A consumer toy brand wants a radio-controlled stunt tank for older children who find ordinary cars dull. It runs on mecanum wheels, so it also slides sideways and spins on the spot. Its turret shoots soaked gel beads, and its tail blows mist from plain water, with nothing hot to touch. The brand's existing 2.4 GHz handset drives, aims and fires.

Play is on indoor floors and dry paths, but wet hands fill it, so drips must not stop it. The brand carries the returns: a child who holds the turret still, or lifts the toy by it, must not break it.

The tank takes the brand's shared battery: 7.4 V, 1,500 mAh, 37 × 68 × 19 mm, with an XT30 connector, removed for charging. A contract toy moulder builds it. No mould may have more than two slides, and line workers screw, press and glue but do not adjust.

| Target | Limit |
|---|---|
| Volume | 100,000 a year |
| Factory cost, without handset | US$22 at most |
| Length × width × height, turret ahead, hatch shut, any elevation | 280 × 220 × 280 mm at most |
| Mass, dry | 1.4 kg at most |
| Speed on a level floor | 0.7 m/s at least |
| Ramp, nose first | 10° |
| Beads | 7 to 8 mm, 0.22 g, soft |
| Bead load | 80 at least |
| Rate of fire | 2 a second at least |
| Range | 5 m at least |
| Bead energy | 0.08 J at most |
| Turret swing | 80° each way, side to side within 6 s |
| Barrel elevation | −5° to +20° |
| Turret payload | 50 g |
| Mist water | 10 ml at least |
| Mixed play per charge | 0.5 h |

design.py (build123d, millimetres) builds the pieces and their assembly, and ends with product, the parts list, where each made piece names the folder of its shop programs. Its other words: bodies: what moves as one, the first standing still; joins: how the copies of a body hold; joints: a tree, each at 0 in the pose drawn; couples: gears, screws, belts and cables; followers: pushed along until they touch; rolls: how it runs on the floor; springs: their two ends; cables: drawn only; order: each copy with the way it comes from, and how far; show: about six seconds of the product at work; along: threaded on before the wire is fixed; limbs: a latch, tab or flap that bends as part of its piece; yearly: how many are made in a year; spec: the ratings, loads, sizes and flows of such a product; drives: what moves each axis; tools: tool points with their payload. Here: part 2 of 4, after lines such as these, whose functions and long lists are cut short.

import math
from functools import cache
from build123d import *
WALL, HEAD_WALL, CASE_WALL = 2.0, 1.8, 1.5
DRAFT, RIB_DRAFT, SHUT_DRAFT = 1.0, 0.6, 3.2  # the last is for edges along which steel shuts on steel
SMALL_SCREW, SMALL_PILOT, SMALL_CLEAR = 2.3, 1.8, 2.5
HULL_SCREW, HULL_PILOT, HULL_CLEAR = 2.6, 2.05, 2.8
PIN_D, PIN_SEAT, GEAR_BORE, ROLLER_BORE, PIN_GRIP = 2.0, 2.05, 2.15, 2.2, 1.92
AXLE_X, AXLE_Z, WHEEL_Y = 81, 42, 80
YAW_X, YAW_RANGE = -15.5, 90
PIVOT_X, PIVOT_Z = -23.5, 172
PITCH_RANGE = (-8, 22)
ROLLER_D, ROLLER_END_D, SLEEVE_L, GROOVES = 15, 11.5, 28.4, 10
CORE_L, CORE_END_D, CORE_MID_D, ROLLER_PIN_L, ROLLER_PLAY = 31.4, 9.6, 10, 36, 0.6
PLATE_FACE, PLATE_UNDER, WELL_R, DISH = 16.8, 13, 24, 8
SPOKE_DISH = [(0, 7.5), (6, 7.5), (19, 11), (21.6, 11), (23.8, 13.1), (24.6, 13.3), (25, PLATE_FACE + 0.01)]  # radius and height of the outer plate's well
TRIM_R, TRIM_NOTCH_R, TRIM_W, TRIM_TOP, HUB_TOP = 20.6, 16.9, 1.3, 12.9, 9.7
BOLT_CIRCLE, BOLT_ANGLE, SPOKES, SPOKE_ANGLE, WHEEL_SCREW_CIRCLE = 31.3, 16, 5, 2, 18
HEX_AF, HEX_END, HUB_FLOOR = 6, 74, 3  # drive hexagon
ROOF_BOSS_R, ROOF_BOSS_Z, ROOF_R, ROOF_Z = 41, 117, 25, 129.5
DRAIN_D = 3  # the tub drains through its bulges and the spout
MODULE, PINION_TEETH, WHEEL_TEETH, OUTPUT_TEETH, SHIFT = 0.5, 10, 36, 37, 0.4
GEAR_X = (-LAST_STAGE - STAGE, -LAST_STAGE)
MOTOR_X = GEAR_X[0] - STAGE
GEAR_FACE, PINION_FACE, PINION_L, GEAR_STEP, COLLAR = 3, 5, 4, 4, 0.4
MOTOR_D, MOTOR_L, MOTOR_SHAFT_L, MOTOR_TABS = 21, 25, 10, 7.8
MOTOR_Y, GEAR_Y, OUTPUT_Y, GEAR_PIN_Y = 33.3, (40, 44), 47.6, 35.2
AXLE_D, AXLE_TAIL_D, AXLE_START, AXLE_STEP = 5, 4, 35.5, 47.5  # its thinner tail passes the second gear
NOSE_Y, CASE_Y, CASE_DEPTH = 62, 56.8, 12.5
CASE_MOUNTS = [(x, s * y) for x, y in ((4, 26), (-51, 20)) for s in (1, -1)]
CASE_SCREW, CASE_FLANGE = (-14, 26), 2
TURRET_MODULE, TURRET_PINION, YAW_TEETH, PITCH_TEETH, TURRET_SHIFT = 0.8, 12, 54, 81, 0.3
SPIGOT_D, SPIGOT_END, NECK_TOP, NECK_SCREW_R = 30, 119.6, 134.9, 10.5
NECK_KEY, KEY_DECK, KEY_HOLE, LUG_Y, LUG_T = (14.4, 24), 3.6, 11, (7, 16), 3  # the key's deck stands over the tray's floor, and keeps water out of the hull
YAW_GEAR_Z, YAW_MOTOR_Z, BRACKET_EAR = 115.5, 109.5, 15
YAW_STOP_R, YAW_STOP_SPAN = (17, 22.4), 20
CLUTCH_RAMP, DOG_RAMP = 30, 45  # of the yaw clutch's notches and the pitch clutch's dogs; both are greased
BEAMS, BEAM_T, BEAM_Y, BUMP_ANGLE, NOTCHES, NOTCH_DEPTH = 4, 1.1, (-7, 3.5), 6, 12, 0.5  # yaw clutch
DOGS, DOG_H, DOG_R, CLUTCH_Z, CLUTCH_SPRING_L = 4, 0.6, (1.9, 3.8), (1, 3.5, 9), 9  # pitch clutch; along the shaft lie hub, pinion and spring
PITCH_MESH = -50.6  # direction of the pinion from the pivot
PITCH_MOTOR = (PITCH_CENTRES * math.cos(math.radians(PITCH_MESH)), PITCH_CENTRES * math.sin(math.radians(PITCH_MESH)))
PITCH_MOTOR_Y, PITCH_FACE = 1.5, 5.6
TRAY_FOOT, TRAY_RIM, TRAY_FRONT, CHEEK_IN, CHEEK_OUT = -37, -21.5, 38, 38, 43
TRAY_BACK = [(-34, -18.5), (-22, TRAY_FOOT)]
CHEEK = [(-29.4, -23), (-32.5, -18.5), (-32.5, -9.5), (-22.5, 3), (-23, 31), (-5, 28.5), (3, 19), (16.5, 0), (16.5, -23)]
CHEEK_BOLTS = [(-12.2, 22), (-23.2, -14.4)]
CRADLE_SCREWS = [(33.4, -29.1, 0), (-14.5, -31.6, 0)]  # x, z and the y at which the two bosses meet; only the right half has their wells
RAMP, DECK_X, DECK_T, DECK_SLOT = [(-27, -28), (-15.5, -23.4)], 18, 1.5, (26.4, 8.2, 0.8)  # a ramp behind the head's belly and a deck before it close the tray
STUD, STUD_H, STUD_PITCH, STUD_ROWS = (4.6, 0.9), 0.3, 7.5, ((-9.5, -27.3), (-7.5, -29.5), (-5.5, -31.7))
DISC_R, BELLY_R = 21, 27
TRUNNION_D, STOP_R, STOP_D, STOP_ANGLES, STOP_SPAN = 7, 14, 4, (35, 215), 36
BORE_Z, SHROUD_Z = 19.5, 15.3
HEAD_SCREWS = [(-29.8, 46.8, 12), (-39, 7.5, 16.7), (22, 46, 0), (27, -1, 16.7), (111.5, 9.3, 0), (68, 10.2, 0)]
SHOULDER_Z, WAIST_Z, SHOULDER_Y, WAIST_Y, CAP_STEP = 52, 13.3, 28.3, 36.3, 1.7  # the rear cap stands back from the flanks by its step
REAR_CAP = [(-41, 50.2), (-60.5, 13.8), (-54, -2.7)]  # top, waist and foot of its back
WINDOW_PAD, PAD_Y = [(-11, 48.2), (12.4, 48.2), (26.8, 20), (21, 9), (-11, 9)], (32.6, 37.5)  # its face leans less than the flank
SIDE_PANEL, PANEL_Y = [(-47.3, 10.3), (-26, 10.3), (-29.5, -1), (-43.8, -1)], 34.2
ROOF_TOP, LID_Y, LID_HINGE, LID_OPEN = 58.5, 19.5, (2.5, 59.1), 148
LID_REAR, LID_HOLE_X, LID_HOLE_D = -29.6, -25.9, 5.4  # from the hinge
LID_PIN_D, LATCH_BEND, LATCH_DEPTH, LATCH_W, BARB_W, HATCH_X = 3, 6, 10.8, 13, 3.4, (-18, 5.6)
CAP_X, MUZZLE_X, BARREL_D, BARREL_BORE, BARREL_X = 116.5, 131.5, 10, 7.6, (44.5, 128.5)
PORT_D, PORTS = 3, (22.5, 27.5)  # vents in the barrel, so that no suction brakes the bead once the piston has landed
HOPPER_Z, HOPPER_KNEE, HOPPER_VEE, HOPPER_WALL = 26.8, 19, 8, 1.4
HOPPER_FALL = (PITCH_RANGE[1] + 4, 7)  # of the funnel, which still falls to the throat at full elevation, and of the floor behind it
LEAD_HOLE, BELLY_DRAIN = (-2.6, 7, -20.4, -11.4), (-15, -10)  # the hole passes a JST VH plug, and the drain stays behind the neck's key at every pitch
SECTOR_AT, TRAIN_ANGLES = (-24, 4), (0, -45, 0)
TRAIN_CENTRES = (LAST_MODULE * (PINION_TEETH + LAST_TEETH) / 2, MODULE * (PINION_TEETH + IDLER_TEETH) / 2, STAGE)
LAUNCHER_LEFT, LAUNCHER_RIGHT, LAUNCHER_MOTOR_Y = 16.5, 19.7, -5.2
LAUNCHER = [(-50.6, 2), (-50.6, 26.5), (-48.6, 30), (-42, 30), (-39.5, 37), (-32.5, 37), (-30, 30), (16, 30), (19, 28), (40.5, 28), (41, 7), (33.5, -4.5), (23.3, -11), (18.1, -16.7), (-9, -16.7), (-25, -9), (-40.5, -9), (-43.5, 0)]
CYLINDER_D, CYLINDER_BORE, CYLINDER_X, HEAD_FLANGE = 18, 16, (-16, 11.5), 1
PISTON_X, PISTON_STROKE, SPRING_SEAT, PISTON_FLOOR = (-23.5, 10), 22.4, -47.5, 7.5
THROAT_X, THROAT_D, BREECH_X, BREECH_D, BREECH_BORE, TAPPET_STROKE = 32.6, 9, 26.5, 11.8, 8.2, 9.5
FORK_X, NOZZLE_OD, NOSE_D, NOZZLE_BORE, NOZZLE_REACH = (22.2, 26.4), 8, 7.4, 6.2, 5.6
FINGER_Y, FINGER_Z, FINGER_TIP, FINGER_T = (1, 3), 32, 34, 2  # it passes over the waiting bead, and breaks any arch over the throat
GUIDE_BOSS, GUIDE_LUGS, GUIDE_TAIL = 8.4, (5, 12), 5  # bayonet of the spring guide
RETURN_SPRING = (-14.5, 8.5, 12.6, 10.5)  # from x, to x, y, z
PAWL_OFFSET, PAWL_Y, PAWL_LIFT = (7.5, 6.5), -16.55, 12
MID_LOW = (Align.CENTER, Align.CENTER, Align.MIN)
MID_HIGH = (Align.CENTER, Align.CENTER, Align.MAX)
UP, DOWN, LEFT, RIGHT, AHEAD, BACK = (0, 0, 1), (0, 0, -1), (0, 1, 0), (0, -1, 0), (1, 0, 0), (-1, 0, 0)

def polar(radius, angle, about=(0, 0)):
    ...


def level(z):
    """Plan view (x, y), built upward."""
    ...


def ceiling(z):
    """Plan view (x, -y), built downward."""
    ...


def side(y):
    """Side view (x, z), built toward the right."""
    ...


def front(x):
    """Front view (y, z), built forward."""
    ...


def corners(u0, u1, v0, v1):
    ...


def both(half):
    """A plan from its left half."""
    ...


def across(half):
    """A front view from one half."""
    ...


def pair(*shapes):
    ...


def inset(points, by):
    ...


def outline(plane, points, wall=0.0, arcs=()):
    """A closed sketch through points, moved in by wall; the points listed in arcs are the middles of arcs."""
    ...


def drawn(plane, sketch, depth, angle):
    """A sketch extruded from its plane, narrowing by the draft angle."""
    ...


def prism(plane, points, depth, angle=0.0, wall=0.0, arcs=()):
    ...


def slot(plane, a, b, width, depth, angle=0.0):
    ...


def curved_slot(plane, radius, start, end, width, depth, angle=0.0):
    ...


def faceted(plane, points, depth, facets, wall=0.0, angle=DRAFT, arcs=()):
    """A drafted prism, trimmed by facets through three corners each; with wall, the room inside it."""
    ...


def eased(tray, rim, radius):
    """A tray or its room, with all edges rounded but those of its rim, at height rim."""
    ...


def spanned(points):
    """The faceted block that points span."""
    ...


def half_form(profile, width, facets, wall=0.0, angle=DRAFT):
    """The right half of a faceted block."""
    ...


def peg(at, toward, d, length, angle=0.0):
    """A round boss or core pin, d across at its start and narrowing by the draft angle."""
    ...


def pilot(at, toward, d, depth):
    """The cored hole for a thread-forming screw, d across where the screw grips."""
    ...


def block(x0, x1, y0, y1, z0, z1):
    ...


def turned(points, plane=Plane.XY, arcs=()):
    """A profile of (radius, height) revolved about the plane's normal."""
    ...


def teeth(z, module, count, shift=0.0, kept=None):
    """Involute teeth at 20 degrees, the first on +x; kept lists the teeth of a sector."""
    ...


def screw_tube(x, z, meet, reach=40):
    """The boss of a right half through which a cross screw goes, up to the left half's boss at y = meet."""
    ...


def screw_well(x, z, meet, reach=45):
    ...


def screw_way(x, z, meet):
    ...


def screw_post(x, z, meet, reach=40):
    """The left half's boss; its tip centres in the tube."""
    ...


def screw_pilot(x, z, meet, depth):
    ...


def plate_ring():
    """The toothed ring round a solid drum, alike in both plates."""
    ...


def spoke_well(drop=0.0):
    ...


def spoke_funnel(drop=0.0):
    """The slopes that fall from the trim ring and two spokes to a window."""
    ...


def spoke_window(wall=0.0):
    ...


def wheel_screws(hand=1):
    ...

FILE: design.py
@cache
def make_outer_plate_a():
    half, floor = 180 / SPOKES, SPOKE_DISH[0][1]
    ridge = lambda *rows: spanned([(x, s * y, z) for x, y, z in rows for s in (1, -1)])
    with BuildPart() as plate:
        add(plate_ring())
        add(turned([(0, 0), (WELL_R - 0.1, 0), (WELL_R - 0.3, 10.2), (22.4, 9), (19.3, 9), (6.3, floor - WALL), (0, floor - WALL)]), mode=Mode.SUBTRACT)
        with PolarLocations(0, SPOKES, start_angle=SPOKE_ANGLE + half):
            add([spoke_funnel(WALL + 0.3), spoke_window(CASE_WALL)])
        add(spoke_well(), mode=Mode.SUBTRACT)
        with PolarLocations(0, SPOKES, start_angle=SPOKE_ANGLE):  # ridged spokes, which rise from the hub to the trim ring
            add(ridge((3.5, 1.9, floor - 0.5), (3.5, 0.5, HUB_TOP - 0.5), (16, 4.1, 9.6), (16, 2.4, 12), (10, 0.9, 11.3)))
        with PolarLocations(0, SPOKES, start_angle=SPOKE_ANGLE + half):
            add([spoke_funnel(), spoke_window()], mode=Mode.SUBTRACT)
        lobe = ((TRIM_NOTCH_R, -12), (TRIM_NOTCH_R, 12), (TRIM_R, 16), (TRIM_R, half), (TRIM_R, 2 * half - 16))
        trim = [polar(r, SPOKE_ANGLE + 2 * half * k + a) for k in range(SPOKES) for r, a in lobe]
        add(prism(ceiling(TRIM_TOP), [(x, -y) for x, y in trim], 2.9, arcs=range(3, 25, 5)) - prism(ceiling(TRIM_TOP), [(x, -y) for x, y in trim], 2.9, wall=TRIM_W, arcs=range(3, 25, 5)))
        with PolarLocations(0, SPOKES, start_angle=SPOKE_ANGLE):  # a wedge crosses the ring on each spoke
            add(ridge((20.5, 2, 10.3), (20.3, 1.8, TRIM_TOP + 0.3), (9.6, 0.75, 10.3), (10, 0.45, TRIM_TOP - 0.3)))
        add(turned([(0, floor - 0.5), (5.4, floor - 0.5), (4, HUB_TOP), (0, HUB_TOP)]))
        add([peg((x, y, 9.5), DOWN, 4.8, 9.5 + DISH - WALL + 0.6, RIB_DRAFT) for x, y in wheel_screws()])
        add([peg((0, 0, 0), UP, 5.4, 12), *[pilot((x, y, WALL - DISH - 0.6), UP, SMALL_PILOT, 15.6) for x, y in wheel_screws()]], mode=Mode.SUBTRACT)
    return plate.part


@cache
def make_inner_plate_a():
    """Built face up like the outer plate; in the wheel it is turned over about x."""
    # hub and screw holes
    socket, reach = WHEEL_Y - HEX_END, WALL - SPOKE_DISH[0][1]
    with BuildPart() as plate:
        add(plate_ring())
        add(turned([(0, DISH), (WELL_R - 0.3, DISH), (WELL_R, PLATE_FACE - 1), (WELL_R + 1, PLATE_FACE + 0.01), (0, PLATE_FACE + 0.01)]), mode=Mode.SUBTRACT)
        add(turned([(0, 0), (WELL_R - 0.1, 0), (WELL_R - 0.3, DISH - WALL), (0, DISH - WALL)]), mode=Mode.SUBTRACT)
        add(turned([(0, reach), (4.3, reach), (4.6, DISH - WALL), (5.4, DISH - WALL), (5.4, DISH), (5.2, PLATE_FACE), (0, PLATE_FACE)]))
        with BuildSketch(level(socket)) as hexagon:
            RegularPolygon(HEX_AF / 2 + 0.03, 6, major_radius=False)
        add(drawn(level(socket), hexagon.sketch, 12, -RIB_DRAFT), mode=Mode.SUBTRACT)
        add([peg((0, 0, socket - HUB_FLOOR), DOWN, 5.4, 12, -RIB_DRAFT), peg((0, 0, 0), UP, 2.7, 8)], mode=Mode.SUBTRACT)
        add([hole for x, y in wheel_screws(-1) for hole in (peg((x, y, 0), UP, SMALL_CLEAR, 10), peg((x, y, 0), UP, 4.7, DISH - WALL + 0.6), peg((x, y, DISH - WALL + 0.4), DOWN, 4.7, 0.5, -45))], mode=Mode.SUBTRACT)
    return plate.part


def other_hand(part):
    with BuildPart() as image:
        mirror(part, about=Plane.XZ)
    return image.part


def make_outer_plate_b():
    return other_hand(make_outer_plate_a())


def make_inner_plate_b():
    return other_hand(make_inner_plate_a())


def core_form():
    return turned([(0, -CORE_L / 2), (CORE_END_D / 2, -CORE_L / 2), (CORE_MID_D / 2, 0), (CORE_END_D / 2, CORE_L / 2), (0, CORE_L / 2)])


def make_roller_core():
    with BuildPart() as core:
        add(core_form())
        chamfer(core.edges().filter_by(GeomType.CIRCLE).group_by(SortBy.RADIUS)[0], 0.3)
        add([peg((0, 0, 0), way, ROLLER_BORE, CORE_L, -RIB_DRAFT) for way in (UP, DOWN)], mode=Mode.SUBTRACT)
    return core.part


def make_roller_sleeve():
    """The grooves run out at both ends, so that the mould parts on the middle band."""
    end, r = SLEEVE_L / 2, ROLLER_END_D / 2
    groove = prism(side(-2), [(6, 0.7), (9, 0.7), (9, end), (r + 0.05, end)], -4) & prism(level(0.7), both([(9.5, 1.25), (4.5, 0.65)]), end, -RIB_DRAFT)
    with BuildPart() as sleeve:
        add(turned([(0, -end), (r, -end), (ROLLER_D / 2, 0), (r, end), (0, end)], arcs=(2,)))
        with PolarLocations(0, GROOVES):
            add([groove, groove.mirror(Plane.XY)], mode=Mode.SUBTRACT)
        add(core_form(), mode=Mode.SUBTRACT)
    return sleeve.part


# ======== Wheel drives
def make_motor_pinion():
    """Pressed on a 2 mm motor shaft."""
    with BuildPart() as pinion:
        extrude(teeth(0, MODULE, PINION_TEETH, SHIFT), amount=PINION_L)
        Hole(1.94 / 2)
    return pinion.part


@cache
def compound_blank():
    with BuildPart() as gear:
        extrude(teeth(0, MODULE, WHEEL_TEETH, -SHIFT), amount=GEAR_FACE)
        extrude(teeth(GEAR_FACE, MODULE, PINION_TEETH, SHIFT), amount=PINION_FACE)
        add(turned([(3.7, GEAR_FACE - 1.2), (6.6, GEAR_FACE - 1.2), (6.7, GEAR_FACE), (3.6, GEAR_FACE)]), mode=Mode.SUBTRACT)
    return gear.part


def make_compound_gear():
    with BuildPart() as gear:
        add(compound_blank())
        Cylinder(2, COLLAR, align=MID_HIGH)
        Hole(GEAR_BORE / 2)
    return gear.part


def make_output_gear():
    """Pressed on the axle's knurl."""
    with BuildPart() as gear:
        extrude(teeth(0, MODULE, OUTPUT_TEETH, -SHIFT), amount=4.4)
        add(turned([(4.6, 2.2), (6.8, 2.2), (6.9, 4.4), (4.5, 4.4)]), mode=Mode.SUBTRACT)
        Cylinder(4.5, CASE_Y - CASE_WALL - OUTPUT_Y - 0.3, align=MID_LOW)
        Hole(AXLE_D / 2 - 0.04)
    return gear.part


def axle_shank():
    """Radius and height, from the inner end to the hexagon."""
    tail, r, step = AXLE_TAIL_D / 2, AXLE_D / 2, AXLE_STEP - AXLE_START
    return [(0, 0), (tail - 0.4, 0), (tail, 0.4), (tail, step - 0.5), (r, step), (r, NOSE_Y + 0.3 - AXLE_START)]


def make_axle():
    """Cold-headed: a stepped and knurled shank, and a hexagon with an M2.5 thread for the wheel's screw."""
    shank, length = NOSE_Y + 0.3 - AXLE_START, HEX_END - AXLE_START
    with BuildPart() as axle:
        add(turned(axle_shank() + [(0, shank)]))
        with BuildSketch(level(shank)):
            RegularPolygon(HEX_AF / 2, 6, major_radius=False)
        extrude(amount=length - shank)
        with Locations((0, 0, length)):
            Hole(1.25, 8)
    return axle.part


def axle_case_plan():
    x0, x1 = MOTOR_X - MOTOR_D / 2 - 2.3, 11.8
    return both([(x0, CASE_Y), (x1, CASE_Y), (x1, MOTOR_Y + 0.1), (2 * MOTOR_X - x0, MOTOR_Y + 0.1)])


def axle_case_form(wall):
    return eased(faceted(ceiling(0), axle_case_plan(), CASE_DEPTH, [[(11.8, 0, -5.2), (11.8, 9, -5.2), (4.5, 0, -CASE_DEPTH)]], wall, RIB_DRAFT), 0, 1.5 * CASE_WALL - wall)


def make_axle_case():
    """One half of the clamshell for two drives; the other half is the same piece turned over about x."""
    x0, floor, nose = axle_case_plan()[0][0], -CASE_DEPTH + CASE_WALL, 8.8
    rib = lambda u0, u1, y0, y1, top=0.0: prism(ceiling(top), corners(u0, u1, -y1, -y0), top - floor + 0.3, -RIB_DRAFT)
    trough = (x0 + 0.8, 2 * MOTOR_X - x0 - 0.8)
    with BuildPart() as case:
        add(axle_case_form(0))
        add(pair(block(trough[1], 9, 20, MOTOR_Y + 1, -CASE_FLANGE, 0), block(-54.5, trough[0], 16.5, 23.5, -CASE_FLANGE, 0),
                 peg((0, CASE_Y - 1, 0), LEFT, nose, NOSE_Y - CASE_Y + 1) & prism(ceiling(0), corners(-6, 6, -NOSE_Y, -50), 6, RIB_DRAFT)))
        add(peg((*CASE_SCREW, 0), DOWN, 4.8, 8, RIB_DRAFT))
        add(axle_case_form(CASE_WALL), mode=Mode.SUBTRACT)
        add(pair(rib(*trough, MOTOR_Y + 0.13, MOTOR_Y + CASE_WALL + 0.1), rib(*trough, 27, 28.3), rib(*trough, 13, 14.3), rib(*trough, 6.8, MOTOR_Y - MOTOR_L - 0.13),
                 rib(GEAR_X[0] - 3.5, 4.5, 37.9, GEAR_Y[0] - COLLAR - 0.3), rib(-5, 4.5, 36.6, 38), rib(GEAR_X[0] - 3.5, GEAR_X[0] + 3.5, GEAR_Y[0] + 8.3, GEAR_Y[0] + 9.7),
                 rib(GEAR_X[1] - 3.5, GEAR_X[1] + 3.5, GEAR_Y[1] + 8.3, GEAR_Y[1] + 9.7), rib(GEAR_X[1] - 0.65, GEAR_X[1] + 0.65, 39, GEAR_Y[1] - COLLAR - 0.3, -1.1)))
        add(pair(*axle_case_seats()), mode=Mode.SUBTRACT)
        holes = [peg((x, y, 1), DOWN, HULL_CLEAR, 4) for x, y in CASE_MOUNTS] + [peg((*CASE_SCREW, 1), DOWN, SMALL_PILOT, 10), peg((CASE_SCREW[0], -CASE_SCREW[1], 1), DOWN, SMALL_CLEAR, 4)]
        add([*holes, block(MOTOR_X - 10, MOTOR_X + 10, -5.5, 5.5, -CASE_DEPTH - 1, floor + 0.1)], mode=Mode.SUBTRACT)  # the leads leave by the window
    return case.part


def axle_case_seats():
    tail = MOTOR_Y - MOTOR_L
    return [peg((MOTOR_X, tail + 1, 0), LEFT, MOTOR_D, MOTOR_L - 2), peg((MOTOR_X, 5, 0), LEFT, 6.4, 5), peg((MOTOR_X, MOTOR_Y - 1, 0), LEFT, 6.1, 3.5),
            *[block(MOTOR_X + x - 0.6, MOTOR_X + x + 0.6, 5, tail, -1.2, 1) for x in (-MOTOR_TABS, MOTOR_TABS)],
            *[peg((x, 36, 0), LEFT, PIN_SEAT, 18.5) for x in GEAR_X], peg((0, 36, 0), LEFT, AXLE_TAIL_D + 0.2, 5), peg((0, OUTPUT_Y, 0), LEFT, AXLE_D + 0.2, NOSE_Y - OUTPUT_Y + 1)]


# ======== Neck and yaw drive
def key_room():
    """The hollow of the neck's key; the leads pass the hole in its deck."""
    (x, y), foot = (size / 2 - WALL for size in NECK_KEY), NECK_TOP - WALL - 1
    hole = prism(level(foot), corners(-x, x, -KEY_HOLE / 2, KEY_HOLE / 2), NECK_TOP + KEY_DECK - foot, RIB_DRAFT)
    return prism(level(foot), corners(-x, x, -y, y), NECK_TOP + KEY_DECK - 1.6 - foot, RIB_DRAFT) + hole


def make_neck():
    # the spigot, the stop block, and the hollow key whose lugs the cradle's floor slides under
    r, top, (x, y) = SPIGOT_D / 2, NECK_TOP, (size / 2 for size in NECK_KEY)
    with BuildPart() as neck:
        add(turned([(0, top), (ROOF_R - 0.6, top), (ROOF_R, top - 0.6), (ROOF_R + 0.1, ROOF_Z), (ROOF_R - 1.9, ROOF_Z), (ROOF_R - 2, top - WALL), (r, top - WALL), (r - 0.14, SPIGOT_END + 0.5), (r - 0.6, SPIGOT_END),
                    (r - 1.8, SPIGOT_END), (r - 1.95, top - WALL), (0, top - WALL)]))
        add([peg((s * NECK_SCREW_R, 0, top - 1), DOWN, 5.8, top - 1 - SPIGOT_END, RIB_DRAFT) for s in (1, -1)])
        add(prism(ceiling(top - 1), [polar(radius, 180 + s * YAW_STOP_SPAN / 2) for s in (-1, 1) for radius in (YAW_STOP_R[0], ROOF_R - 1)[::-s]], top - 1.4 - ROOF_Z, RIB_DRAFT))
        key = [(y, top - 1), (y, top + 2.25), (LUG_Y[1] - 0.5, top + 2.3), (LUG_Y[1], top + 2.8), (LUG_Y[1], top + 2.3 + LUG_T), (LUG_Y[0], top + 2.3 + LUG_T), (LUG_Y[0] - 0.5, top + KEY_DECK)]
        add(prism(front(-x - 1), across(key), 2 * x + 2) & prism(level(top - 1), corners(-x, x, -LUG_Y[1] - 1, LUG_Y[1] + 1), 8, RIB_DRAFT))
        add([key_room(), *[pilot((s * NECK_SCREW_R, 0, SPIGOT_END), UP, SMALL_PILOT, 13) for s in (1, -1)]], mode=Mode.SUBTRACT)
    return neck.part


def clutch_vee(play=0.0):
    """A notch in the retainer; with play, the bump that sits in it."""
    tip = polar(SPIGOT_D / 2 - NOTCH_DEPTH + play, BUMP_ANGLE)
    return [tip, *(polar(2, BUMP_ANGLE + s * (90 - CLUTCH_RAMP), tip) for s in (-1, 1))]


def make_yaw_retainer():
    """Its flange carries the yaw gear, which keeps the turret down; its notches are the slip clutch."""
    foot = YAW_GEAR_Z - 0.1
    with BuildPart() as retainer:
        add(turned([(7, SPIGOT_END), (14.5, SPIGOT_END), (14.96, SPIGOT_END - 0.5), (15, foot), (18.5, foot), (18.5, foot - 1.5), (13.25, foot - 1.5), (13.15, SPIGOT_END - 1.8), (7, SPIGOT_END - 1.8)]))
        with PolarLocations(0, NOTCHES):
            add(prism(level(foot), clutch_vee(), 5, -RIB_DRAFT), mode=Mode.SUBTRACT)
        with Locations((NECK_SCREW_R, 0, SPIGOT_END), (-NECK_SCREW_R, 0, SPIGOT_END)):
            Hole(SMALL_CLEAR / 2, 2)
    return retainer.part


def make_yaw_gear():
    """Four straight spring beams lie along the way their bumps are pushed, so that they click over at 0.15 N m in both directions."""
    bore, (root, end) = SPIGOT_D / 2 + 0.1, BEAM_Y
    face = bore + 0.05
    with BuildPart() as gear:
        with BuildSketch():
            add(teeth(0, TURRET_MODULE, YAW_TEETH, -TURRET_SHIFT))
            Circle(bore, mode=Mode.SUBTRACT)
            with PolarLocations(0, BEAMS):
                Polygon(*corners(10, face + 2 * BEAM_T, root, end + BEAM_T), align=None, mode=Mode.SUBTRACT)
                Polygon(*corners(face, face + BEAM_T, root - 1, end), align=None)
                Polygon(*clutch_vee(0.03), align=None)
        extrude(amount=4)
    return gear.part


def d_bore():
    """A press fit on the N20's 3 mm shaft, 2.5 over the flat."""
    with BuildSketch() as bore:
        Circle(1.46)
        with Locations((0, 2)):
            Rectangle(4, 2, mode=Mode.SUBTRACT)
    return bore.sketch


def make_turret_pinion():
    with BuildPart() as pinion:
        extrude(teeth(0, TURRET_MODULE, TURRET_PINION, TURRET_SHIFT), amount=6.5)
        extrude(d_bore(), amount=6.5, mode=Mode.SUBTRACT)
    return pinion.part


def dog(z, r0, r1, play=0.0):
    """A radial ridge with ramped flanks, hanging from z."""
    foot = 0.3 + play + (DOG_H + play) / math.tan(math.radians(DOG_RAMP))
    return prism(front(r0), across([(0.3 + play, z - DOG_H - play), (foot, z), (foot, z + 0.1)]), r1 - r0)


def make_clutch_hub():
    """Fast on the pitch motor's shaft; the pinion's dogs sit in its grooves."""
    length = CLUTCH_Z[1] - CLUTCH_Z[0]
    with BuildPart() as hub:
        Cylinder(DOG_R[1], length, align=MID_LOW)
        extrude(d_bore(), amount=length, mode=Mode.SUBTRACT)
        with PolarLocations(0, DOGS):
            add(dog(length, 0, DOG_R[1] + 1, 0.02), mode=Mode.SUBTRACT)
    return hub.part


def make_clutch_pinion():
    """Free on the shaft. The spring holds its dogs in the hub with 12.8 N, up to 0.044 N m (friction 0.1): 0.27 N m at the head."""
    with BuildPart() as pinion:
        extrude(teeth(0, TURRET_MODULE, TURRET_PINION, TURRET_SHIFT), amount=CLUTCH_Z[2] - CLUTCH_Z[1])
        with PolarLocations(0, DOGS):
            add(dog(0, *DOG_R))
        Hole(1.58)
    return pinion.part


def make_yaw_bracket():
    """It takes the N20's face: a 4 mm boss and two M1.6 screws 9 apart."""
    with BuildPart() as bracket:
        with BuildSketch():
            SlotCenterToCenter(2 * BRACKET_EAR, 7.6)
            RectangleRounded(17, 13.2, 1.5)
        extrude(amount=1.5)
        with Locations((0, 5.8, 0), (0, -5.8, 0)):
            Box(14, 1.4, 3, align=MID_HIGH)
        Hole(2.1)
        with Locations((4.5, 0), (-4.5, 0)):
            Hole(0.9)
        with Locations((BRACKET_EAR, 0), (-BRACKET_EAR, 0)):
            Hole(SMALL_CLEAR / 2)
    return bracket.part


# ======== Cradle
@cache
def tray(wall):
    """The right half of the tray, drawn on above its rim."""
    lower_flank = [(0, CHEEK_OUT, -22.5), (9, CHEEK_OUT, -22.5), (0, 30.5, TRAY_FOOT)]
    lean = math.tan(math.radians(SHUT_DRAFT))
    (x1, z1), (x0, z0) = TRAY_BACK
    back = [(x1, 0, z1), (x0, 0, z0), (x1 + 40 * lean, 40, z1)]
    heel = [(-30.2, CHEEK_IN, -21.3), (-28.4, CHEEK_OUT, -21.3), (-20.3, 31, TRAY_FOOT)]
    face = [(TRAY_FRONT, 15, -22), (TRAY_FRONT, 15, -30), (TRAY_FRONT + 15 * lean, 0, -22)]
    wedge = half_form(corners(-40, 31.5, TRAY_FOOT, -18.5), CHEEK_OUT, [lower_flank, back, heel, [(15, CHEEK_OUT, -22.5), (17, 34, -20), (30.5, 30.5, -36.5)]], wall, RIB_DRAFT)
    nose = half_form(corners(0, TRAY_FRONT + 3, TRAY_FOOT, -18.5), 35, [lower_flank, face, [(TRAY_FRONT, 29, -22), (TRAY_FRONT, 29, -30), (16, 35, -22)]], wall, RIB_DRAFT)
    return wedge + nose


def ramp_z(x):
    (x0, z0), (x1, z1) = RAMP
    return z0 + (z1 - z0) * (x - x0) / (x1 - x0)


def over_tray():
    """The space over the tray's deck, and over its ramp."""
    x0, x1 = -45, RAMP[1][0] + 1
    return [prism(side(1), corners(x0, 50, TRAY_RIM, 45), CHEEK_IN + 1, RIB_DRAFT), prism(side(1), [(x0, ramp_z(x0)), (x1, ramp_z(x1)), (x1, -15), (x0, -15)], 34, RIB_DRAFT)]


def cradle_room():
    """The room in the tray and the hollow of the cheek."""
    hollow = prism(side(1 - CHEEK_IN), inset(CHEEK, 3.2), CHEEK_OUT - WALL - CHEEK_IN + 1, DRAFT)
    behind_disc = peg((0, 1 - CHEEK_IN, 0), RIGHT, 2 * DISC_R - 4.2, CHEEK_OUT - WALL - CHEEK_IN + 1, DRAFT)
    return [tray(WALL) - block(-40, -26, -50, -CHEEK_IN, -40, 0), hollow, behind_disc]


def tray_decks():
    """They reach to the head's belly, and cover the pitch drive and the screws' bosses."""
    x0, x1 = RAMP[0][0] - 3, RAMP[1][0]
    ramp = [(x0, ramp_z(x0) + 0.2), (x1, ramp_z(x1) + 0.2), (x1 + 0.9, ramp_z(x1) + 0.2 - DECK_T), (x0, ramp_z(x0) - 0.1 - DECK_T)]
    deck = prism(side(0), corners(DECK_X, TRAY_FRONT + 3, TRAY_RIM - DECK_T, TRAY_RIM + 1), CHEEK_IN, -RIB_DRAFT)
    return [prism(side(0), ramp, CHEEK_OUT, -RIB_DRAFT) & tray(1), deck & tray(1)]


def deck_slot(depth):
    """The way of the head's toothed sector through the deck."""
    return prism(side(1), corners(DECK_X - 2, DECK_SLOT[0], TRAY_RIM - 3, TRAY_RIM + 2), depth + 1, DRAFT)


@cache
def cradle_half():
    inward = Plane((0, 1 - CHEEK_OUT, 0), x_dir=AHEAD, z_dir=LEFT)
    lugs = [curved_slot(inward, STOP_R, -a - STOP_SPAN / 2, -a + STOP_SPAN / 2, STOP_D + 0.1, 6.5, RIB_DRAFT) for a in STOP_ANGLES]
    with BuildPart() as half:
        add([tray(0), prism(side(-25), [(-26, -23), (14.3, -23), (28.5, -36.3), (-18.8, -36.3)], 25, DRAFT) & tray(-0.7)])  # with a frame round its lower panel
        add(prism(side(-CHEEK_IN), corners(-60, 60, TRAY_RIM, 0), 10), mode=Mode.SUBTRACT)
        add(prism(side(-CHEEK_IN), CHEEK, CHEEK_OUT - CHEEK_IN, 16) & block(-50, 50, -50, 0, TRAY_RIM - 0.6, 50))
        add(peg((0, -CHEEK_IN, 0), RIGHT, 2 * DISC_R, CHEEK_OUT - CHEEK_IN, DRAFT))
        add(cradle_room(), mode=Mode.SUBTRACT)
        add(tray_decks())
        add(over_tray(), mode=Mode.SUBTRACT)
        add([peg((x, 0.5 - CHEEK_OUT, z), RIGHT, 8, 1.7, 8) for x, z in CHEEK_BOLTS] + [peg((x, 0.5 - CHEEK_OUT, z), RIGHT, 3, 1.1) for x, z in ((-22.5, -6.3), (12.8, -19.4))])
        add([cut for x, z in CHEEK_BOLTS for cut in bolt_face(x, -CHEEK_OUT - 0.6, z, 5.8)], mode=Mode.SUBTRACT)
        add([prism(side(0), corners(TRAY_FRONT - 1, TRAY_FRONT + 3, z, z + 4), 24, DRAFT) & tray(-1) - tray(1) for z in (-34.5, -28.3)])
        add(prism(side(-25), [(-22.5, -24.8), (12.5, -24.8), (22, -34.8), (-17, -34.8)], 25, -DRAFT) - tray(0.2), mode=Mode.SUBTRACT)
        studs = [corners(x + k * STUD_PITCH, x + k * STUD_PITCH + STUD[0], z - STUD[1], z) for x, z in STUD_ROWS for k in range(3)]
        add([(prism(side(-25), stud, 25) & tray(0.2 - STUD_H)) - tray(1) for stud in studs])
        # trunnion, stop lugs, the drain, the notch for the neck's key between two floor ribs, and a third rib behind them
        ribs = [prism(side(-LUG_Y[0] - 1), corners(x - 0.7, x + 0.7, TRAY_FOOT + 1, -BELLY_R - 0.8), 28, -RIB_DRAFT) & tray(1) for x in (YAW_X - PIVOT_X + s * (NECK_KEY[0] / 2 + 1.3) for s in (1, -1))]
        ribs.append(floor_rib(-6, -BELLY_R - 0.8))
        add([peg((0, 1 - CHEEK_OUT, 0), LEFT, TRUNNION_D, 9.5, RIB_DRAFT), *lugs, *ribs])
        add([pilot((0, 11 - CHEEK_OUT, 0), RIGHT, SMALL_PILOT + 0.08, 12), *[peg((x, -CHEEK_OUT - 1, 0), LEFT, 3.1, 4) for x in (-12, 12)], key_notch(), tray_drain()], mode=Mode.SUBTRACT)
    return half.part


def floor_rib(x, top, start=DRAIN_D / 2, thick=1.2):
    """A rib across the right half's floor, where the neck's rim bears; water passes its inner end."""
    return prism(side(-start), corners(x - thick / 2, x + thick / 2, TRAY_FOOT + 1, top), CHEEK_IN - start, -RIB_DRAFT) & tray(1)


def key_notch():
    x = YAW_X - PIVOT_X
    return prism(side(1), corners(x - NECK_KEY[0] / 2 - 0.8, x + NECK_KEY[0] / 2 + 0.8, TRAY_FOOT - 4, TRAY_FOOT + 4), NECK_KEY[1] / 2 + 1.1, SHUT_DRAFT)


def tray_drain():
    return peg((-19.5, 0, TRAY_FOOT - 3), UP, DRAIN_D, 7)


def bolt_face(x, y, z, d):
    """The two half moons sunk in an imitation slotted bolt head."""
    return (peg((x, y, z), RIGHT, d, 3) - block(x - d, x + d, y - 4, y + 1, z - 0.55, z + 0.55)).solids()


def make_cradle_right():
    with BuildPart() as half:
        add(cradle_half())
        add(deck_slot(DECK_SLOT[1]), mode=Mode.SUBTRACT)
        add([screw_tube(*s) & tray(1) for s in CRADLE_SCREWS])
        add(floor_rib(*CRADLE_SCREWS[1], 4.4))  # ties the floor to the rear boss
        add([cut for s in CRADLE_SCREWS for cut in (screw_well(*s), *screw_way(*s))], mode=Mode.SUBTRACT)
        x, z = PITCH_MOTOR
        seat = PITCH_MOTOR_Y - CLUTCH_Z[2] - CLUTCH_SPRING_L  # seat and guide of the clutch spring
        add(prism(side(seat), corners(x - 0.7, x + 0.7, TRAY_FOOT + 1, TRAY_RIM - 0.8), 22, -RIB_DRAFT) & tray(1))
        add(prism(side(PITCH_MOTOR_Y - 10.3), corners(x - 0.6, x + 0.6, z - 2.1, z + 2.1), CLUTCH_SPRING_L - 1, -RIB_DRAFT))
    return half.part


def make_cradle_left():
    x, z = PITCH_MOTOR
    inside = tray(1).mirror(Plane.XZ)
    with BuildPart() as half:
        mirror(cradle_half(), about=Plane.XZ)
        add([screw_post(*s) & (inside + block(-20, 37, -2, 1, -35, -20)) for s in CRADLE_SCREWS])
        add(floor_rib(*CRADLE_SCREWS[1][:2], 2, 4).mirror(Plane.XZ))  # ties the floor to the rear boss
        # the sleeve that grips the N20 by the corners of its gearbox, next to the pinion, and by the tail of its can; its leads come in by a slot
        tail = PITCH_MOTOR_Y + 25
        sleeve = prism(side(40), corners(x - 7.9, x + 7.9, TRAY_FOOT + 1, z + 6.6), 40 - PITCH_MOTOR_Y, RIB_DRAFT) & inside
        mouth = Plane((x, PITCH_MOTOR_Y, z), x_dir=AHEAD, z_dir=LEFT)
        with BuildSketch(mouth, mode=Mode.PRIVATE) as can:
            Circle(6.27)
            Rectangle(13, 10.54, mode=Mode.INTERSECT)
        pocket = [drawn(mouth, can.sketch, 38, RIB_DRAFT), prism(mouth, corners(-6.06, 6.06, -5.06, 5.06), 38, RIB_DRAFT), prism(mouth, corners(-9, 0, -4.1, -0.6), 38, RIB_DRAFT)]
        add([sleeve - pocket - key_notch().mirror(Plane.XZ), prism(side(40), corners(x - 0.9, x + 0.9, z - 5.5, z + 2.5), 39.95 - tail, RIB_DRAFT) & inside])
        boss_x, boss_z, meet = CRADLE_SCREWS[0]  # a web joins the front boss to sleeve and wall
        add(prism(side(40), corners(boss_x - 3, boss_x + 3.6, boss_z - 1.6, boss_z + 1.6), 40 - PITCH_MOTOR_Y, RIB_DRAFT) & inside)
        add([*[screw_pilot(*s, 20) for s in CRADLE_SCREWS], deck_slot(DECK_SLOT[2]).mirror(Plane.XZ)], mode=Mode.SUBTRACT)
    return half.part


def make_pivot_disc():
    """Built along z from the cheek's face; the bar lies along x."""
    with BuildPart() as disc:
        add(turned([(0, 0), (DISC_R - 0.2, 0), (DISC_R - 0.25, 1.6), (16.4, 6.4), (16, 7), (14.6, 7), (14.2, 6), (11.4, 6), (10.8, 8.2), (6, 9.3), (0, 9.7)], arcs=(9,)))
        bar = prism(side(6), [(-12.6, 5), (12.6, 5), (12.2, 9), (0, 11.6), (-12.2, 9)], 12, arcs=(3,))
        add(bar & prism(level(5), corners(-14, 14, -5, 5), 8, 2))
        with PolarLocations(0, 8):
            add(prism(level(3), corners(17.3, 22, -1.6, 1.6), 6, -3) - turned([(0, 0), (DISC_R - 0.2, 0), (DISC_R - 0.4, 0.5), (16.4, 5.3), (0, 5.3)]), mode=Mode.SUBTRACT)
        add(disc_room(), mode=Mode.SUBTRACT)
        add([peg((0, 0, 8.5), DOWN, 7.6, 8.5, RIB_DRAFT), *[peg((x, 0, 5), DOWN, 3.1, 6.8, RIB_DRAFT) for x in (-12, 12)]])
        add([peg((0, 0, 1.8), UP, 5, 12, -DRAFT), peg((0, 0, -1), UP, SMALL_CLEAR, 4)], mode=Mode.SUBTRACT)
    return disc.part


def disc_room():
    return turned([(0, 0), (DISC_R - 2.4, 0), (15, 4.3), (10, 4.3), (9.3, 6.9), (0, 8.2)])


# ======== Head
def head_flanks(step=0.0):
    rows = [(SHOULDER_Y - step, SHOULDER_Z), (WAIST_Y - step, WAIST_Z), (WAIST_Y - 1.3 - step, -5.6)]
    return [[(0, *a), (9, *a), (0, *b)] for a, b in zip(rows, rows[1:])]


@cache
def head_rear(wall):
    return half_form([(-54.3, WAIST_Z), (-34, SHOULDER_Z + 0.3), (12, SHOULDER_Z + 0.3), (27, 21), (23.5, -5.6), (-48, -5.6)], 40, head_flanks(), wall)


@cache
def rear_cap(wall):
    """The bevelled cap on the head's back; it stands in from roof, flanks and foot."""
    top, waist, foot = REAR_CAP
    edge, corner = (waist[0] + 0.5, 28, waist[1]), (waist[0] + 3.6, WAIST_Y - CAP_STEP, WAIST_Z)
    bevels = [[edge, corner, (x + 0.4, y, z)] for (x, z), y in ((top, 22), (foot, 26.4))]
    return half_form([waist, top, (-28, top[1]), (-38, foot[1]), foot], 40, head_flanks(CAP_STEP) + bevels, wall)


@cache
def window_pad(wall):
    """The thick, bevelled plate round the window."""
    top, low = PAD_Y
    return faceted(side(-24), WINDOW_PAD, low - 24, [[(0, -top, 47), (9, -top, 47), (0, -low, 19)]], wall, 12)


def side_panel(wall):
    """The pocket low on the flank; with wall, the wall behind it, which runs into its neighbours."""
    return prism(side(wall - PANEL_Y), SIDE_PANEL, 8, -10, -2.2 * wall)

@cache
def head_nose(wall):
    flanks = [[(0, 30.3, 40), (9, 30.3, 40), (0, 33.5, 14)], [(0, 33.5, 14), (9, 33.5, 14), (0, 31.5, -15)],
              [(35, 26, 40.8), (51.2, 29.5, 14.5), (46, 33.5, 14.5)], [(51.2, 29.5, 14.5), (27.5, 27.5, -15), (46, 33.5, 14.5)]]
    return half_form([(8, 40.5), (35.6, 41), (52, 14.5), (28, -15.5), (8, -15.5)], 40, flanks, wall)


def barrel_step(x0, x1, width, z0, z1, radius, wall):
    with BuildPart() as step:
        with BuildSketch(front(x0)):
            with Locations((0, (z0 + z1) / 2)):
                RectangleRounded(width - 2 * wall, z1 - z0 - 2 * wall, radius - wall)
        extrude(amount=x1 - x0)
        add(prism(side(0), corners(x0, x1, z0 - 5, z1 + 5), width, DRAFT, wall), mode=Mode.INTERSECT)
    return step.part


@cache
def head_form(wall):
    """The right half of the head; with wall, the room inside it."""
    eaves = [[(0, SHOULDER_Y - 0.1, SHOULDER_Z), (9, SHOULDER_Y - 0.1, SHOULDER_Z), (0, 23.3, ROOF_TOP)], [(0, 0, ROOF_TOP + 0.2), (9, 0, ROOF_TOP + 0.2), (0, 23, ROOF_TOP - 0.1)]]
    roof = half_form([(-33.8, SHOULDER_Z), (-26.2, ROOF_TOP + 1.5), (4.6, ROOF_TOP + 1.5), (12, SHOULDER_Z), (10, 44), (-30, 44)], SHOULDER_Y - 0.1, eaves, wall, 2.4)
    crown = half_form([(5, 48), (25.5, 51.3), (35.4, 41), (35, 25), (5, 25)], 21, [], wall)
    keel = half_form([(-50.5, 3), (-41, -14.5), (22, -14.5), (22, 3)], 31.5, [[(0, 31.5, 0), (9, 31.5, 0), (0, 28.5, -14.5)]], wall)
    belly = peg((0, 0, 0), RIGHT, 2 * (BELLY_R - wall), 27.5 - wall, DRAFT)
    hub = peg((0, -25, 0), RIGHT, 2 * (20 - wall), CHEEK_IN - 25.3 - wall, DRAFT)
    mantlet = half_form([(34, 31.5), (58, 25.8), (58.5, 3.5), (34, 2)], 17.5, [[(42, 17.5, 20), (42, 17.5, 10), (58, 15.5, 10)]], wall)
    chin = half_form([(33, 1.5), (41.3, -2.5), (34.7, -14.2), (24, -10)], 23, [[(41, 21, -2.5), (34.5, 21, -14.2), (39, 23, -1.5)]], wall)
    barrel = [barrel_step(50, 85, 19, 5, 25.6, 8, wall), barrel_step(79, CAP_X - 0.1, 23, 3, 27.6, 9.5, wall), barrel_step(108, CAP_X + 5, 20.6, 4.2, 26.4, 8.3, wall)]
    with BuildPart() as form:
        add([head_rear(wall), rear_cap(wall), window_pad(1.3 * wall), head_nose(wall), roof, crown, keel, belly, hub, mantlet, chin, *barrel])
        add(side_panel(wall), mode=Mode.SUBTRACT)
    return form.part


def barrel_way():
    return peg((50, 0, BORE_Z), AHEAD, BARREL_D + 0.1, MUZZLE_X - 50)


def lead_hole():
    return prism(side(CHEEK_IN + 1), corners(*LEAD_HOLE), 15, SHUT_DRAFT, -0.8)


def lid_bearing():
    return peg((LID_HINGE[0], 1 - LID_Y, LID_HINGE[1]), RIGHT, LID_PIN_D + 0.3, 3.5)


def head_openings():
    """The loading hatch, the belly's drain, and the ways of latch, barrel and lid pins; all are open toward the split."""
    x0, x1 = HATCH_X
    back, top, lean = -27.9, ROOF_TOP + 30, (LID_Y + 1) * math.tan(math.radians(SHUT_DRAFT))
    hatch = prism(side(1), [(back - 1, top), (back - 1, ROOF_TOP - 0.3), (x0, ROOF_TOP - 0.3), (x0, 48), (x1 + 1, 48), (x1 + 1, top)], LID_Y + 1, RIB_DRAFT)
    hatch &= prism(level(45), [(back, 1), (x1, 1), (x1 - lean, -LID_Y), (back + lean, -LID_Y)], 50)
    latch_way = prism(side(1), corners(-26.3, -21.3, ROOF_TOP - 3.5, ROOF_TOP + 5), LATCH_W / 2 + 1.6, RIB_DRAFT)
    drain = prism(side(1), corners(*BELLY_DRAIN, -BELLY_R - 1, 8 - BELLY_R), 2.5, RIB_DRAFT)
    return [hatch, latch_way, drain, barrel_way(), lid_bearing()]


def hopper_height(x, y):
    funnel, floor, vee = (math.tan(math.radians(a)) for a in (*HOPPER_FALL, HOPPER_VEE))
    return HOPPER_Z + max(0, THROAT_X - THROAT_D / 2 - max(x, HOPPER_KNEE)) * funnel + max(0, HOPPER_KNEE - x) * floor + abs(y) * vee


@cache
def head_half():
    out = side(-20)
    sunk = lambda cutter, form, depth=0.6: cutter - form(depth)
    with BuildPart() as half:
        add(head_form(0))
        flank_plate = (prism(out, [(-36.8, 43), (-5, 43), (-5, -4.4), (-46.8, -4.4), (-52.8, WAIST_Z)], 20, DRAFT) & head_rear(-0.5)) - side_panel(0)
        armour = prism(out, [(21.5, 39), (33.5, 39.5), (48.5, 14.5), (28.3, -13.5), (20.5, -13.5), (18.5, -7), (31.8, 14)], 20, 3) & head_nose(-0.8)
        rails = half_form([(x, ROOF_TOP + z) for x, z in ((-26.4, -2), (-26.2, 2.1), (0, 2.1), (1.5, 3.4), (3.8, 3.4), (5, 1), (5, -2))], 23, []) - block(-30, 8, 0.01 - LID_Y, 1, 50, 70)
        back_panel = half_form([(-43.8, 47), (-58.4, 19.8), (-56.3, 18.7), (-41.7, 45.9)], 10, [[(-43.8, 7.9, 47), (-41.7, 7.9, 45.9), (-55, 9.7, 26)], [(-58.4, 5.5, 19.8), (-56.3, 5.5, 18.7), (-55, 9.7, 26)]])
        bar = half_form([(-47.6, -6.9), (-44.1, -13.4), (-41.2, -11.8), (-44.7, -5.3)], 28, [])
        bar &= slot(Plane((-45.85, 0, -10.15), x_dir=LEFT, z_dir=(-6.5, 0, -3.5)).offset(-5), (5, 0), (-23.8, 0), 7.5, 6)
        eye = peg((22, 0, 47), AHEAD, 10, 11) & prism(side(0), corners(20, 32.5, 38, 56), 6, 3)
        knob = peg((74.5, 0, 24.6), RIGHT, 5, 3)
        add([flank_plate, armour, rails, back_panel, bar, eye, knob])
        bolts = [(30.6, 32.6, 7.5, 32.9), (37.1, 23, 6.5, 34.1)]
        add([peg((x, -30.5, z), RIGHT, d, y - 30.5 + 0.3, 5) for x, z, d, y in bolts] + [peg((22, -20, 46), RIGHT, 8.4, 2.8, 5)])
        slots = [sunk(slot(out, (x, 19.3), (x + 7.6, 37.6), 4.2, 20), head_rear, 0.2) for x in (-44.3, -37.1, -29.9, -22.7)]
        gills = [sunk(slot(out, (x - 1.8, z + 1.4), (x + 1.8, z - 1.4), 4, 20), head_nose, 0.1) for x, z in ((37.9, 9.5), (34.2, 4.3), (30.5, -0.9), (26.8, -6.1))]
        window = sunk(prism(out, [(-7.3, 42.4), (8.9, 42.6), (19, 21.3), (7.8, 20.8), (-5.2, 33.8)], 20), window_pad, 0.8)
        wedge = sunk(prism(out, [(20, 18.2), (11, 18.8), (16.8, 14.6)], 20), window_pad)
        pupil = peg((32, 0, 47.3), AHEAD, 6.6, 2) - prism(side(0), corners(20, 32.28, 38, 56), 6, 3)  # shallow, so that it strips from the mould
        top, waist, foot = (Vector(x, 0, z) for x, z in REAR_CAP)
        notches = [sunk(slot(Plane(waist + (end - waist) * part, x_dir=LEFT, z_dir=(end - waist).cross(Vector(LEFT)) * (end - waist).Z).offset(-1.2), (-w, 0), (-40, 0), 5.6, 6, -20), rear_cap)
                   for end, part, w in ((top, 0.85, 19.5), (top, 0.5, 21.3), (top, 0.15, 22.8), (foot, 0.53, 21.8))]
        dimples = [peg((x, -8.9, 15.4), RIGHT, 4, 3) for x in (63, 68.7, 74.4)] + [peg((83, -10.9, 15.4), RIGHT, 2.6, 3), peg((53, -15.4, 19.5), RIGHT, 5.5, 4), peg((25.6, -32.4, 15.5), RIGHT, 2.6, 5), peg((-22, -36, 12.5), RIGHT, 3, 3)]
        faces = [cut for x, z, d, y in bolts for cut in bolt_face(x, -y + 0.3, z, d - 2.2)]
        add([*slots, *gills, window, wedge, pupil, *notches, *dimples, *faces, peg((22, -21.6, 46), RIGHT, 5.4, 3)], mode=Mode.SUBTRACT)
        add([head_form(HEAD_WALL), *head_openings()], mode=Mode.SUBTRACT)
        # trunnion bearing, barrel saddle, the pegs under the hopper and the rib that keys the spring guide
        clip = lambda feature, form: feature & form(1)
        pegs = [clip(peg((x, -20, hopper_height(x, 20) - HOPPER_WALL - 1.75), RIGHT, 3, 16, -RIB_DRAFT), head_form) for x in (-5, 8)]
        pegs.append(peg((LID_HINGE[0], -LID_Y, LID_HINGE[1]), RIGHT, LID_PIN_D + 2.3, 3.4))
        saddle = prism(side(0), corners(74, 75.4, 6, 24.6), 9, RIB_DRAFT) & barrel_step(50, 85, 19, 5, 25.6, 8, 1)
        guide_key = clip(prism(side(0), corners(-60, SPRING_SEAT - GUIDE_TAIL + 1.4, BORE_Z - 0.5, BORE_Z + 0.5), 36, -RIB_DRAFT), head_form)
        add([peg((0, 1 - CHEEK_IN, 0), LEFT, TRUNNION_D + 3.4, 4.5, RIB_DRAFT), *pegs, saddle, guide_key])
        lead = math.degrees(math.asin(0.1 / STOP_R))
        ways = [curved_slot(side(-30), STOP_R, a - STOP_SPAN / 2 - PITCH_RANGE[1] + lead, a + STOP_SPAN / 2 - PITCH_RANGE[0] - lead, STOP_D + 0.3, 10) for a in STOP_ANGLES]
        add([*ways, peg((0, -30, 0), RIGHT, TRUNNION_D + 0.1, 10), barrel_way(), lid_bearing()], mode=Mode.SUBTRACT)
    return half.part


def sector_hollow():
    return curved_slot(side(0), BELLY_R + 1.4, PITCH_MESH - PITCH_RANGE[1] - 3, PITCH_MESH - PITCH_RANGE[0], 2.4, PITCH_FACE - 1.6, DRAFT)


def make_head_right():
    first = round((PITCH_MESH - PITCH_RANGE[1] - 7) * PITCH_TEETH / 360)
    last = round((PITCH_MESH - PITCH_RANGE[0] + 7) * PITCH_TEETH / 360)
    with BuildPart() as shell:
        add(head_half())
        clip = head_form(1) + block(-60, 60, -0.5, 20, -12, 52)
        add([screw_tube(*s) & clip for s in HEAD_SCREWS])
        add([peg((x, -LAUNCHER_RIGHT - 0.1, z), RIGHT, 9.4, 20, -RIB_DRAFT) & head_form(1) for x, z, meet in HEAD_SCREWS if meet > LAUNCHER_LEFT])  # shoulders for the launcher
        # toothed sector of the pitch drive
        # its front teeth come into view under the nose as the barrel rises
        span = [360 * (k + s) / PITCH_TEETH for k, s in ((first, -0.5), (last, 0.5))]
        with BuildSketch(side(0)) as sector:
            add(teeth(0, TURRET_MODULE, PITCH_TEETH, -TURRET_SHIFT, range(first, last + 1)))
            Polygon((0, 0), *(polar(45, a) for a in span), align=None, mode=Mode.INTERSECT)
            Circle(BELLY_R - 1, mode=Mode.SUBTRACT)
        add(drawn(side(0), sector.sketch, PITCH_FACE, RIB_DRAFT) - head_form(HEAD_WALL) - sector_hollow())
        add([cut for s in HEAD_SCREWS for cut in (screw_well(*s), *screw_way(*s))], mode=Mode.SUBTRACT)
    return shell.part


def make_head_left():
    inside = head_form(1).mirror(Plane.XZ)
    motor = launcher_axes()[3]
    with BuildPart() as shell:
        mirror(head_half(), about=Plane.XZ)
        add([screw_post(*s) & (inside + block(-60, 120, -2, 1, -12, 52)) for s in HEAD_SCREWS])
        # fins that bear on the launcher and shut the return spring's window, and a post behind its motor
        x0, x1, y, z = RETURN_SPRING
        add(prism(side(40), corners(x0 + 1.5, x1 - 4, z - 0.75, z + 0.75), 40 - y - 2.3, RIB_DRAFT) & inside)
        add([prism(side(40), corners(x - 0.6, x + 0.6, z - 5.5, z + 5.5), 40 - meet - 0.01, RIB_DRAFT) & inside for x, z, meet in HEAD_SCREWS if meet > LAUNCHER_LEFT])
        add([peg((motor[0], 27.6, motor[1]), LEFT, 3.6, 9, -RIB_DRAFT), prism(side(25), corners(20, 24, 46, 52), 25, RIB_DRAFT) & inside])
        lip = LID_HINGE[1] - LATCH_DEPTH + 0.2  # the lid's catch reaches across the split
        catch = [(-25.8, lip), (-24.1, lip), (-24.5, lip + 1), (-26.3, ROOF_TOP - 3.5), (-26.3, ROOF_TOP - 0.8), (-27.8, ROOF_TOP - 0.8), (-27.8, ROOF_TOP - 3.5)]
        add(prism(side(30), catch, 31 + BARB_W / 2, RIB_DRAFT, -0.3) & (inside + block(-29, -23, -1 - BARB_W / 2, 1, lip - 1, ROOF_TOP - 6)))
        depths = (14, 18, 13, 15, 9, 8.5)
        add([*[screw_pilot(*s, depth) for s, depth in zip(HEAD_SCREWS, depths)], lead_hole()], mode=Mode.SUBTRACT)
    return shell.part


def make_lid():
    """Built about its hinge pins. A tongue catches under the roof; its barb slopes both ways, so that a pull on the lid's tab lets it go."""
    y = LID_Y - 0.4
    with BuildPart() as lid:
        add(lid_form(0))
        add([peg((0, -y, 0), LEFT, 3.6, 2 * y), peg((0, -LID_Y - 2.2, 0), LEFT, LID_PIN_D, 2 * LID_Y + 4.4)])
        add(prism(level(3), corners(-22, -19, -5, 5), 3.6, 5))
        add([lid_form(CASE_WALL), *pair(prism(level(1.5), corners(-23.5, -4.5, 7, 14.5), 6, -DRAFT) - lid_form(0.45))], mode=Mode.SUBTRACT)
        tip, root = -LATCH_DEPTH - 2, 1.7
        add(prism(side(8), [(-26.24, root), (-26.1, tip), (-25.2, tip), (-25.04, root)], 16) & prism(ceiling(root), corners(-28, -24, -LATCH_W / 2, LATCH_W / 2), 15, RIB_DRAFT))
        add(lid_window(), mode=Mode.SUBTRACT)
        add(prism(side(BARB_W / 2), [(-26.25, -2.5), (-26.37, 0.3 - LATCH_DEPTH), (-27.05, -LATCH_DEPTH - 0.35), (-27.05, -LATCH_DEPTH - 0.6), (-26.1, tip), (-25.5, tip), (-25.5, -2.5)], BARB_W))
    return lid.part


def lid_form(wall):
    foot, y = ROOF_TOP + 0.2 - LID_HINGE[1], LID_Y - 0.4
    dome = prism(side(20), [(LID_REAR, foot - 2), (-1, foot - 2), (-1, 1.2), (-15, 4.9), (LID_REAR, 0.9)], 40, wall=wall, arcs=(3,)) & prism(level(foot - 3), corners(-32, 2, -y - 0.15, y + 0.15), 12, 3, wall)
    return dome if wall else dome & block(-40, 5, -25, 25, foot, 10)


def lid_window():
    """The round hole behind the tab; the barb lies under it."""
    hole = peg((LID_HOLE_X, 0, 6), DOWN, LID_HOLE_D + 0.6, LATCH_DEPTH + 6.5, 3)
    return hole - block(-26.25, 0, -5, 5, -20, -2.5)


def cap_socket():
    with BuildSketch() as mouth:
        with Locations((0, SHROUD_Z - BORE_Z)):
            RectangleRounded(20.9, 22.5, 8.45)
    return drawn(Plane.XY, mouth.sketch, 5.7, RIB_DRAFT)


def make_muzzle_cap():
    """Built along z from its open end; y is up, and the bore is on the axis."""
    length, drop = MUZZLE_X - CAP_X, SHROUD_Z - BORE_Z
    with BuildPart() as cap:
        with BuildSketch() as foot:
            with Locations((0, drop)):
                RectangleRounded(25, 27, 10.3)
        add(drawn(Plane.XY, foot.sketch, 7.5, DRAFT))
        fillet(cap.edges().group_by(Axis.Z)[-1], 1.2)
        add([turned([(0, 7), (7.5, 7), (7.3, length - 0.8), (6.5, length), (0, length)]), peg((0, -10, 7), UP, 7.6, 2, 10)])
        add([cap_socket(), peg((0, 0, 5), UP, BARREL_D + 0.2, BARREL_X[1] - CAP_X - 4.9, RIB_DRAFT), peg((0, 0, 5), UP, BARREL_BORE + 0.4, length), peg((0, -10, 5), UP, 3.2, 6)], mode=Mode.SUBTRACT)
    return cap.part


def hopper_vee(offset):
    """All that lies under the hopper's floor, raised by offset."""
    section = lambda x: outline(front(x), [(0, hopper_height(x, 0) + offset), *across([(45, hopper_height(x, 45) + offset), (45, 15)])])
    with BuildPart() as vee:
        loft([section(x) for x in (-30, HOPPER_KNEE, THROAT_X - THROAT_D / 2, 60)], ruled=True)
    return vee.part


HOPPER_PLAN = both([(39.3, 4.5), (33, 19), (12.6, 19), (10, 26.3), (-10, 26.3), (-19.6, 21.3)])
HOPPER_RIM = [(-25, 56.1), (3.5, 56.1), (8.6, 50.2), (11.6, 46.2), (17.3, 46.9), (17.8, 41.9), (26.2, 41.9), (26.7, 46.6), (32.4, 40.6), (32.9, 38.5), (34.4, 38.5), (41, 27.5)]  # close under the roof, and notched for a screw
HOPPER_EAVE = [(21.8, 56.1), (28, 47.7)]


def hopper_form(wall):
    form = prism(ceiling(HOPPER_RIM[0][1]), HOPPER_PLAN, 40, DRAFT, wall)
    return form.fillet(1.9 - wall, [edge for edge in form.edges() if edge.bounding_box().size.Z > 30])


def over_hopper():
    eave = prism(front(-25), HOPPER_EAVE + [(30, HOPPER_EAVE[1][1]), (30, 65), (HOPPER_EAVE[0][0], 65)], 45)
    return prism(side(30), HOPPER_RIM + [(41, 65), (-25, 65)], 60) + pair(eave)


def finger_way(z0, z1):
    return block(FORK_X[1] - TAPPET_STROKE - FINGER_T - 0.4, THROAT_X, FINGER_Y[0] - 0.3, FINGER_Y[1] + 0.3, z0, z1)


def make_hopper():
    """It fills the top of the head, under the whole hatch, and takes 38 cm3, some 100 beads. Two lips centre it on the breech; it lies on pegs, and the roof holds its rim down."""
    seat = HOPPER_Z - HOPPER_WALL
    with BuildPart() as hopper:
        add(hopper_form(0))
        add([hopper_form(1.2) - hopper_vee(0), over_hopper(), hopper_vee(-HOPPER_WALL)], mode=Mode.SUBTRACT)
        add(peg((THROAT_X, 0, seat - 2.4), UP, 15.6, 5, -DRAFT) & hopper_vee(-0.1) & prism(ceiling(30), corners(THROAT_X - 6.15, THROAT_X + 6.05, -9, 9), 10, RIB_DRAFT))
        add([peg((THROAT_X, 0, seat), DOWN, 13.3, 3), block(20, 45, -4.9, 4.9, 20, seat), peg((THROAT_X, 0, seat), UP, THROAT_D, 5)], mode=Mode.SUBTRACT)
        add(finger_way(20, 40), mode=Mode.SUBTRACT)
    return hopper.part


def make_barrel():
    with BuildPart() as barrel:
        Cylinder(BARREL_D / 2, BARREL_X[1] - BARREL_X[0], align=MID_LOW)
        Hole(BARREL_BORE / 2)
        add([peg((0, -BARREL_D, z), LEFT, PORT_D, 2 * BARREL_D) for z in PORTS], mode=Mode.SUBTRACT)
    return barrel.part


# ======== Launcher
def launcher_axes():
    """Sector, second gear, ratchet gear and motor, in the side view."""
    axes = [SECTOR_AT]
    for centres, angle in zip(TRAIN_CENTRES, TRAIN_ANGLES):
        axes.append(polar(centres, angle, axes[-1]))
    return axes


PAWL_AT = (launcher_axes()[2][0] + PAWL_OFFSET[0], launcher_axes()[2][1] + PAWL_OFFSET[1])
PAWL_SPRING = (PAWL_AT[0] - 5.5, PAWL_AT[1] + 1.5, 6)  # x, lower z, length
THROUGH_BOSSES = [(x, z) for x, z, meet in HEAD_SCREWS if meet > LAUNCHER_LEFT]


def launcher_form(depth, wall):
    form = prism(side(0), LAUNCHER, depth - wall, RIB_DRAFT, wall)
    return form.fillet(CASE_WALL - wall / 2, [edge for edge in form.edges() if edge.center().Y < -0.01])


def launcher_ways():
    """The seats of the breech, the opening into which the hopper dips, the bayonet's port and two drains."""
    back, (lug_w, lug_l) = LAUNCHER[0][0] - 1, GUIDE_LUGS
    port = [peg((back, 0, BORE_Z), AHEAD, GUIDE_BOSS + 0.3, 3), *pair(prism(side(0), corners(back, back + 3, BORE_Z - lug_w / 2, BORE_Z + lug_w / 2), lug_l / 2 + 0.3, SHUT_DRAFT, -0.55))]
    drains = [block(-8.5, -5.5, -2, 2, -18, -14), block(27, 30, -2, 2, -10, -4.8)]
    return [peg((BREECH_X, 0, BORE_Z), AHEAD, BREECH_D + 0.1, 18), peg((THROAT_X, 0, 22), UP, 13.2, 8), *pair(prism(side(0), corners(19.2, 39.25, 25, 32), 21, SHUT_DRAFT)), *port, *drains]


def pump_room():
    return peg((CYLINDER_X[0], 0, BORE_Z), AHEAD, CYLINDER_D + 0.1, CYLINDER_X[1] + HEAD_FLANGE - CYLINDER_X[0])
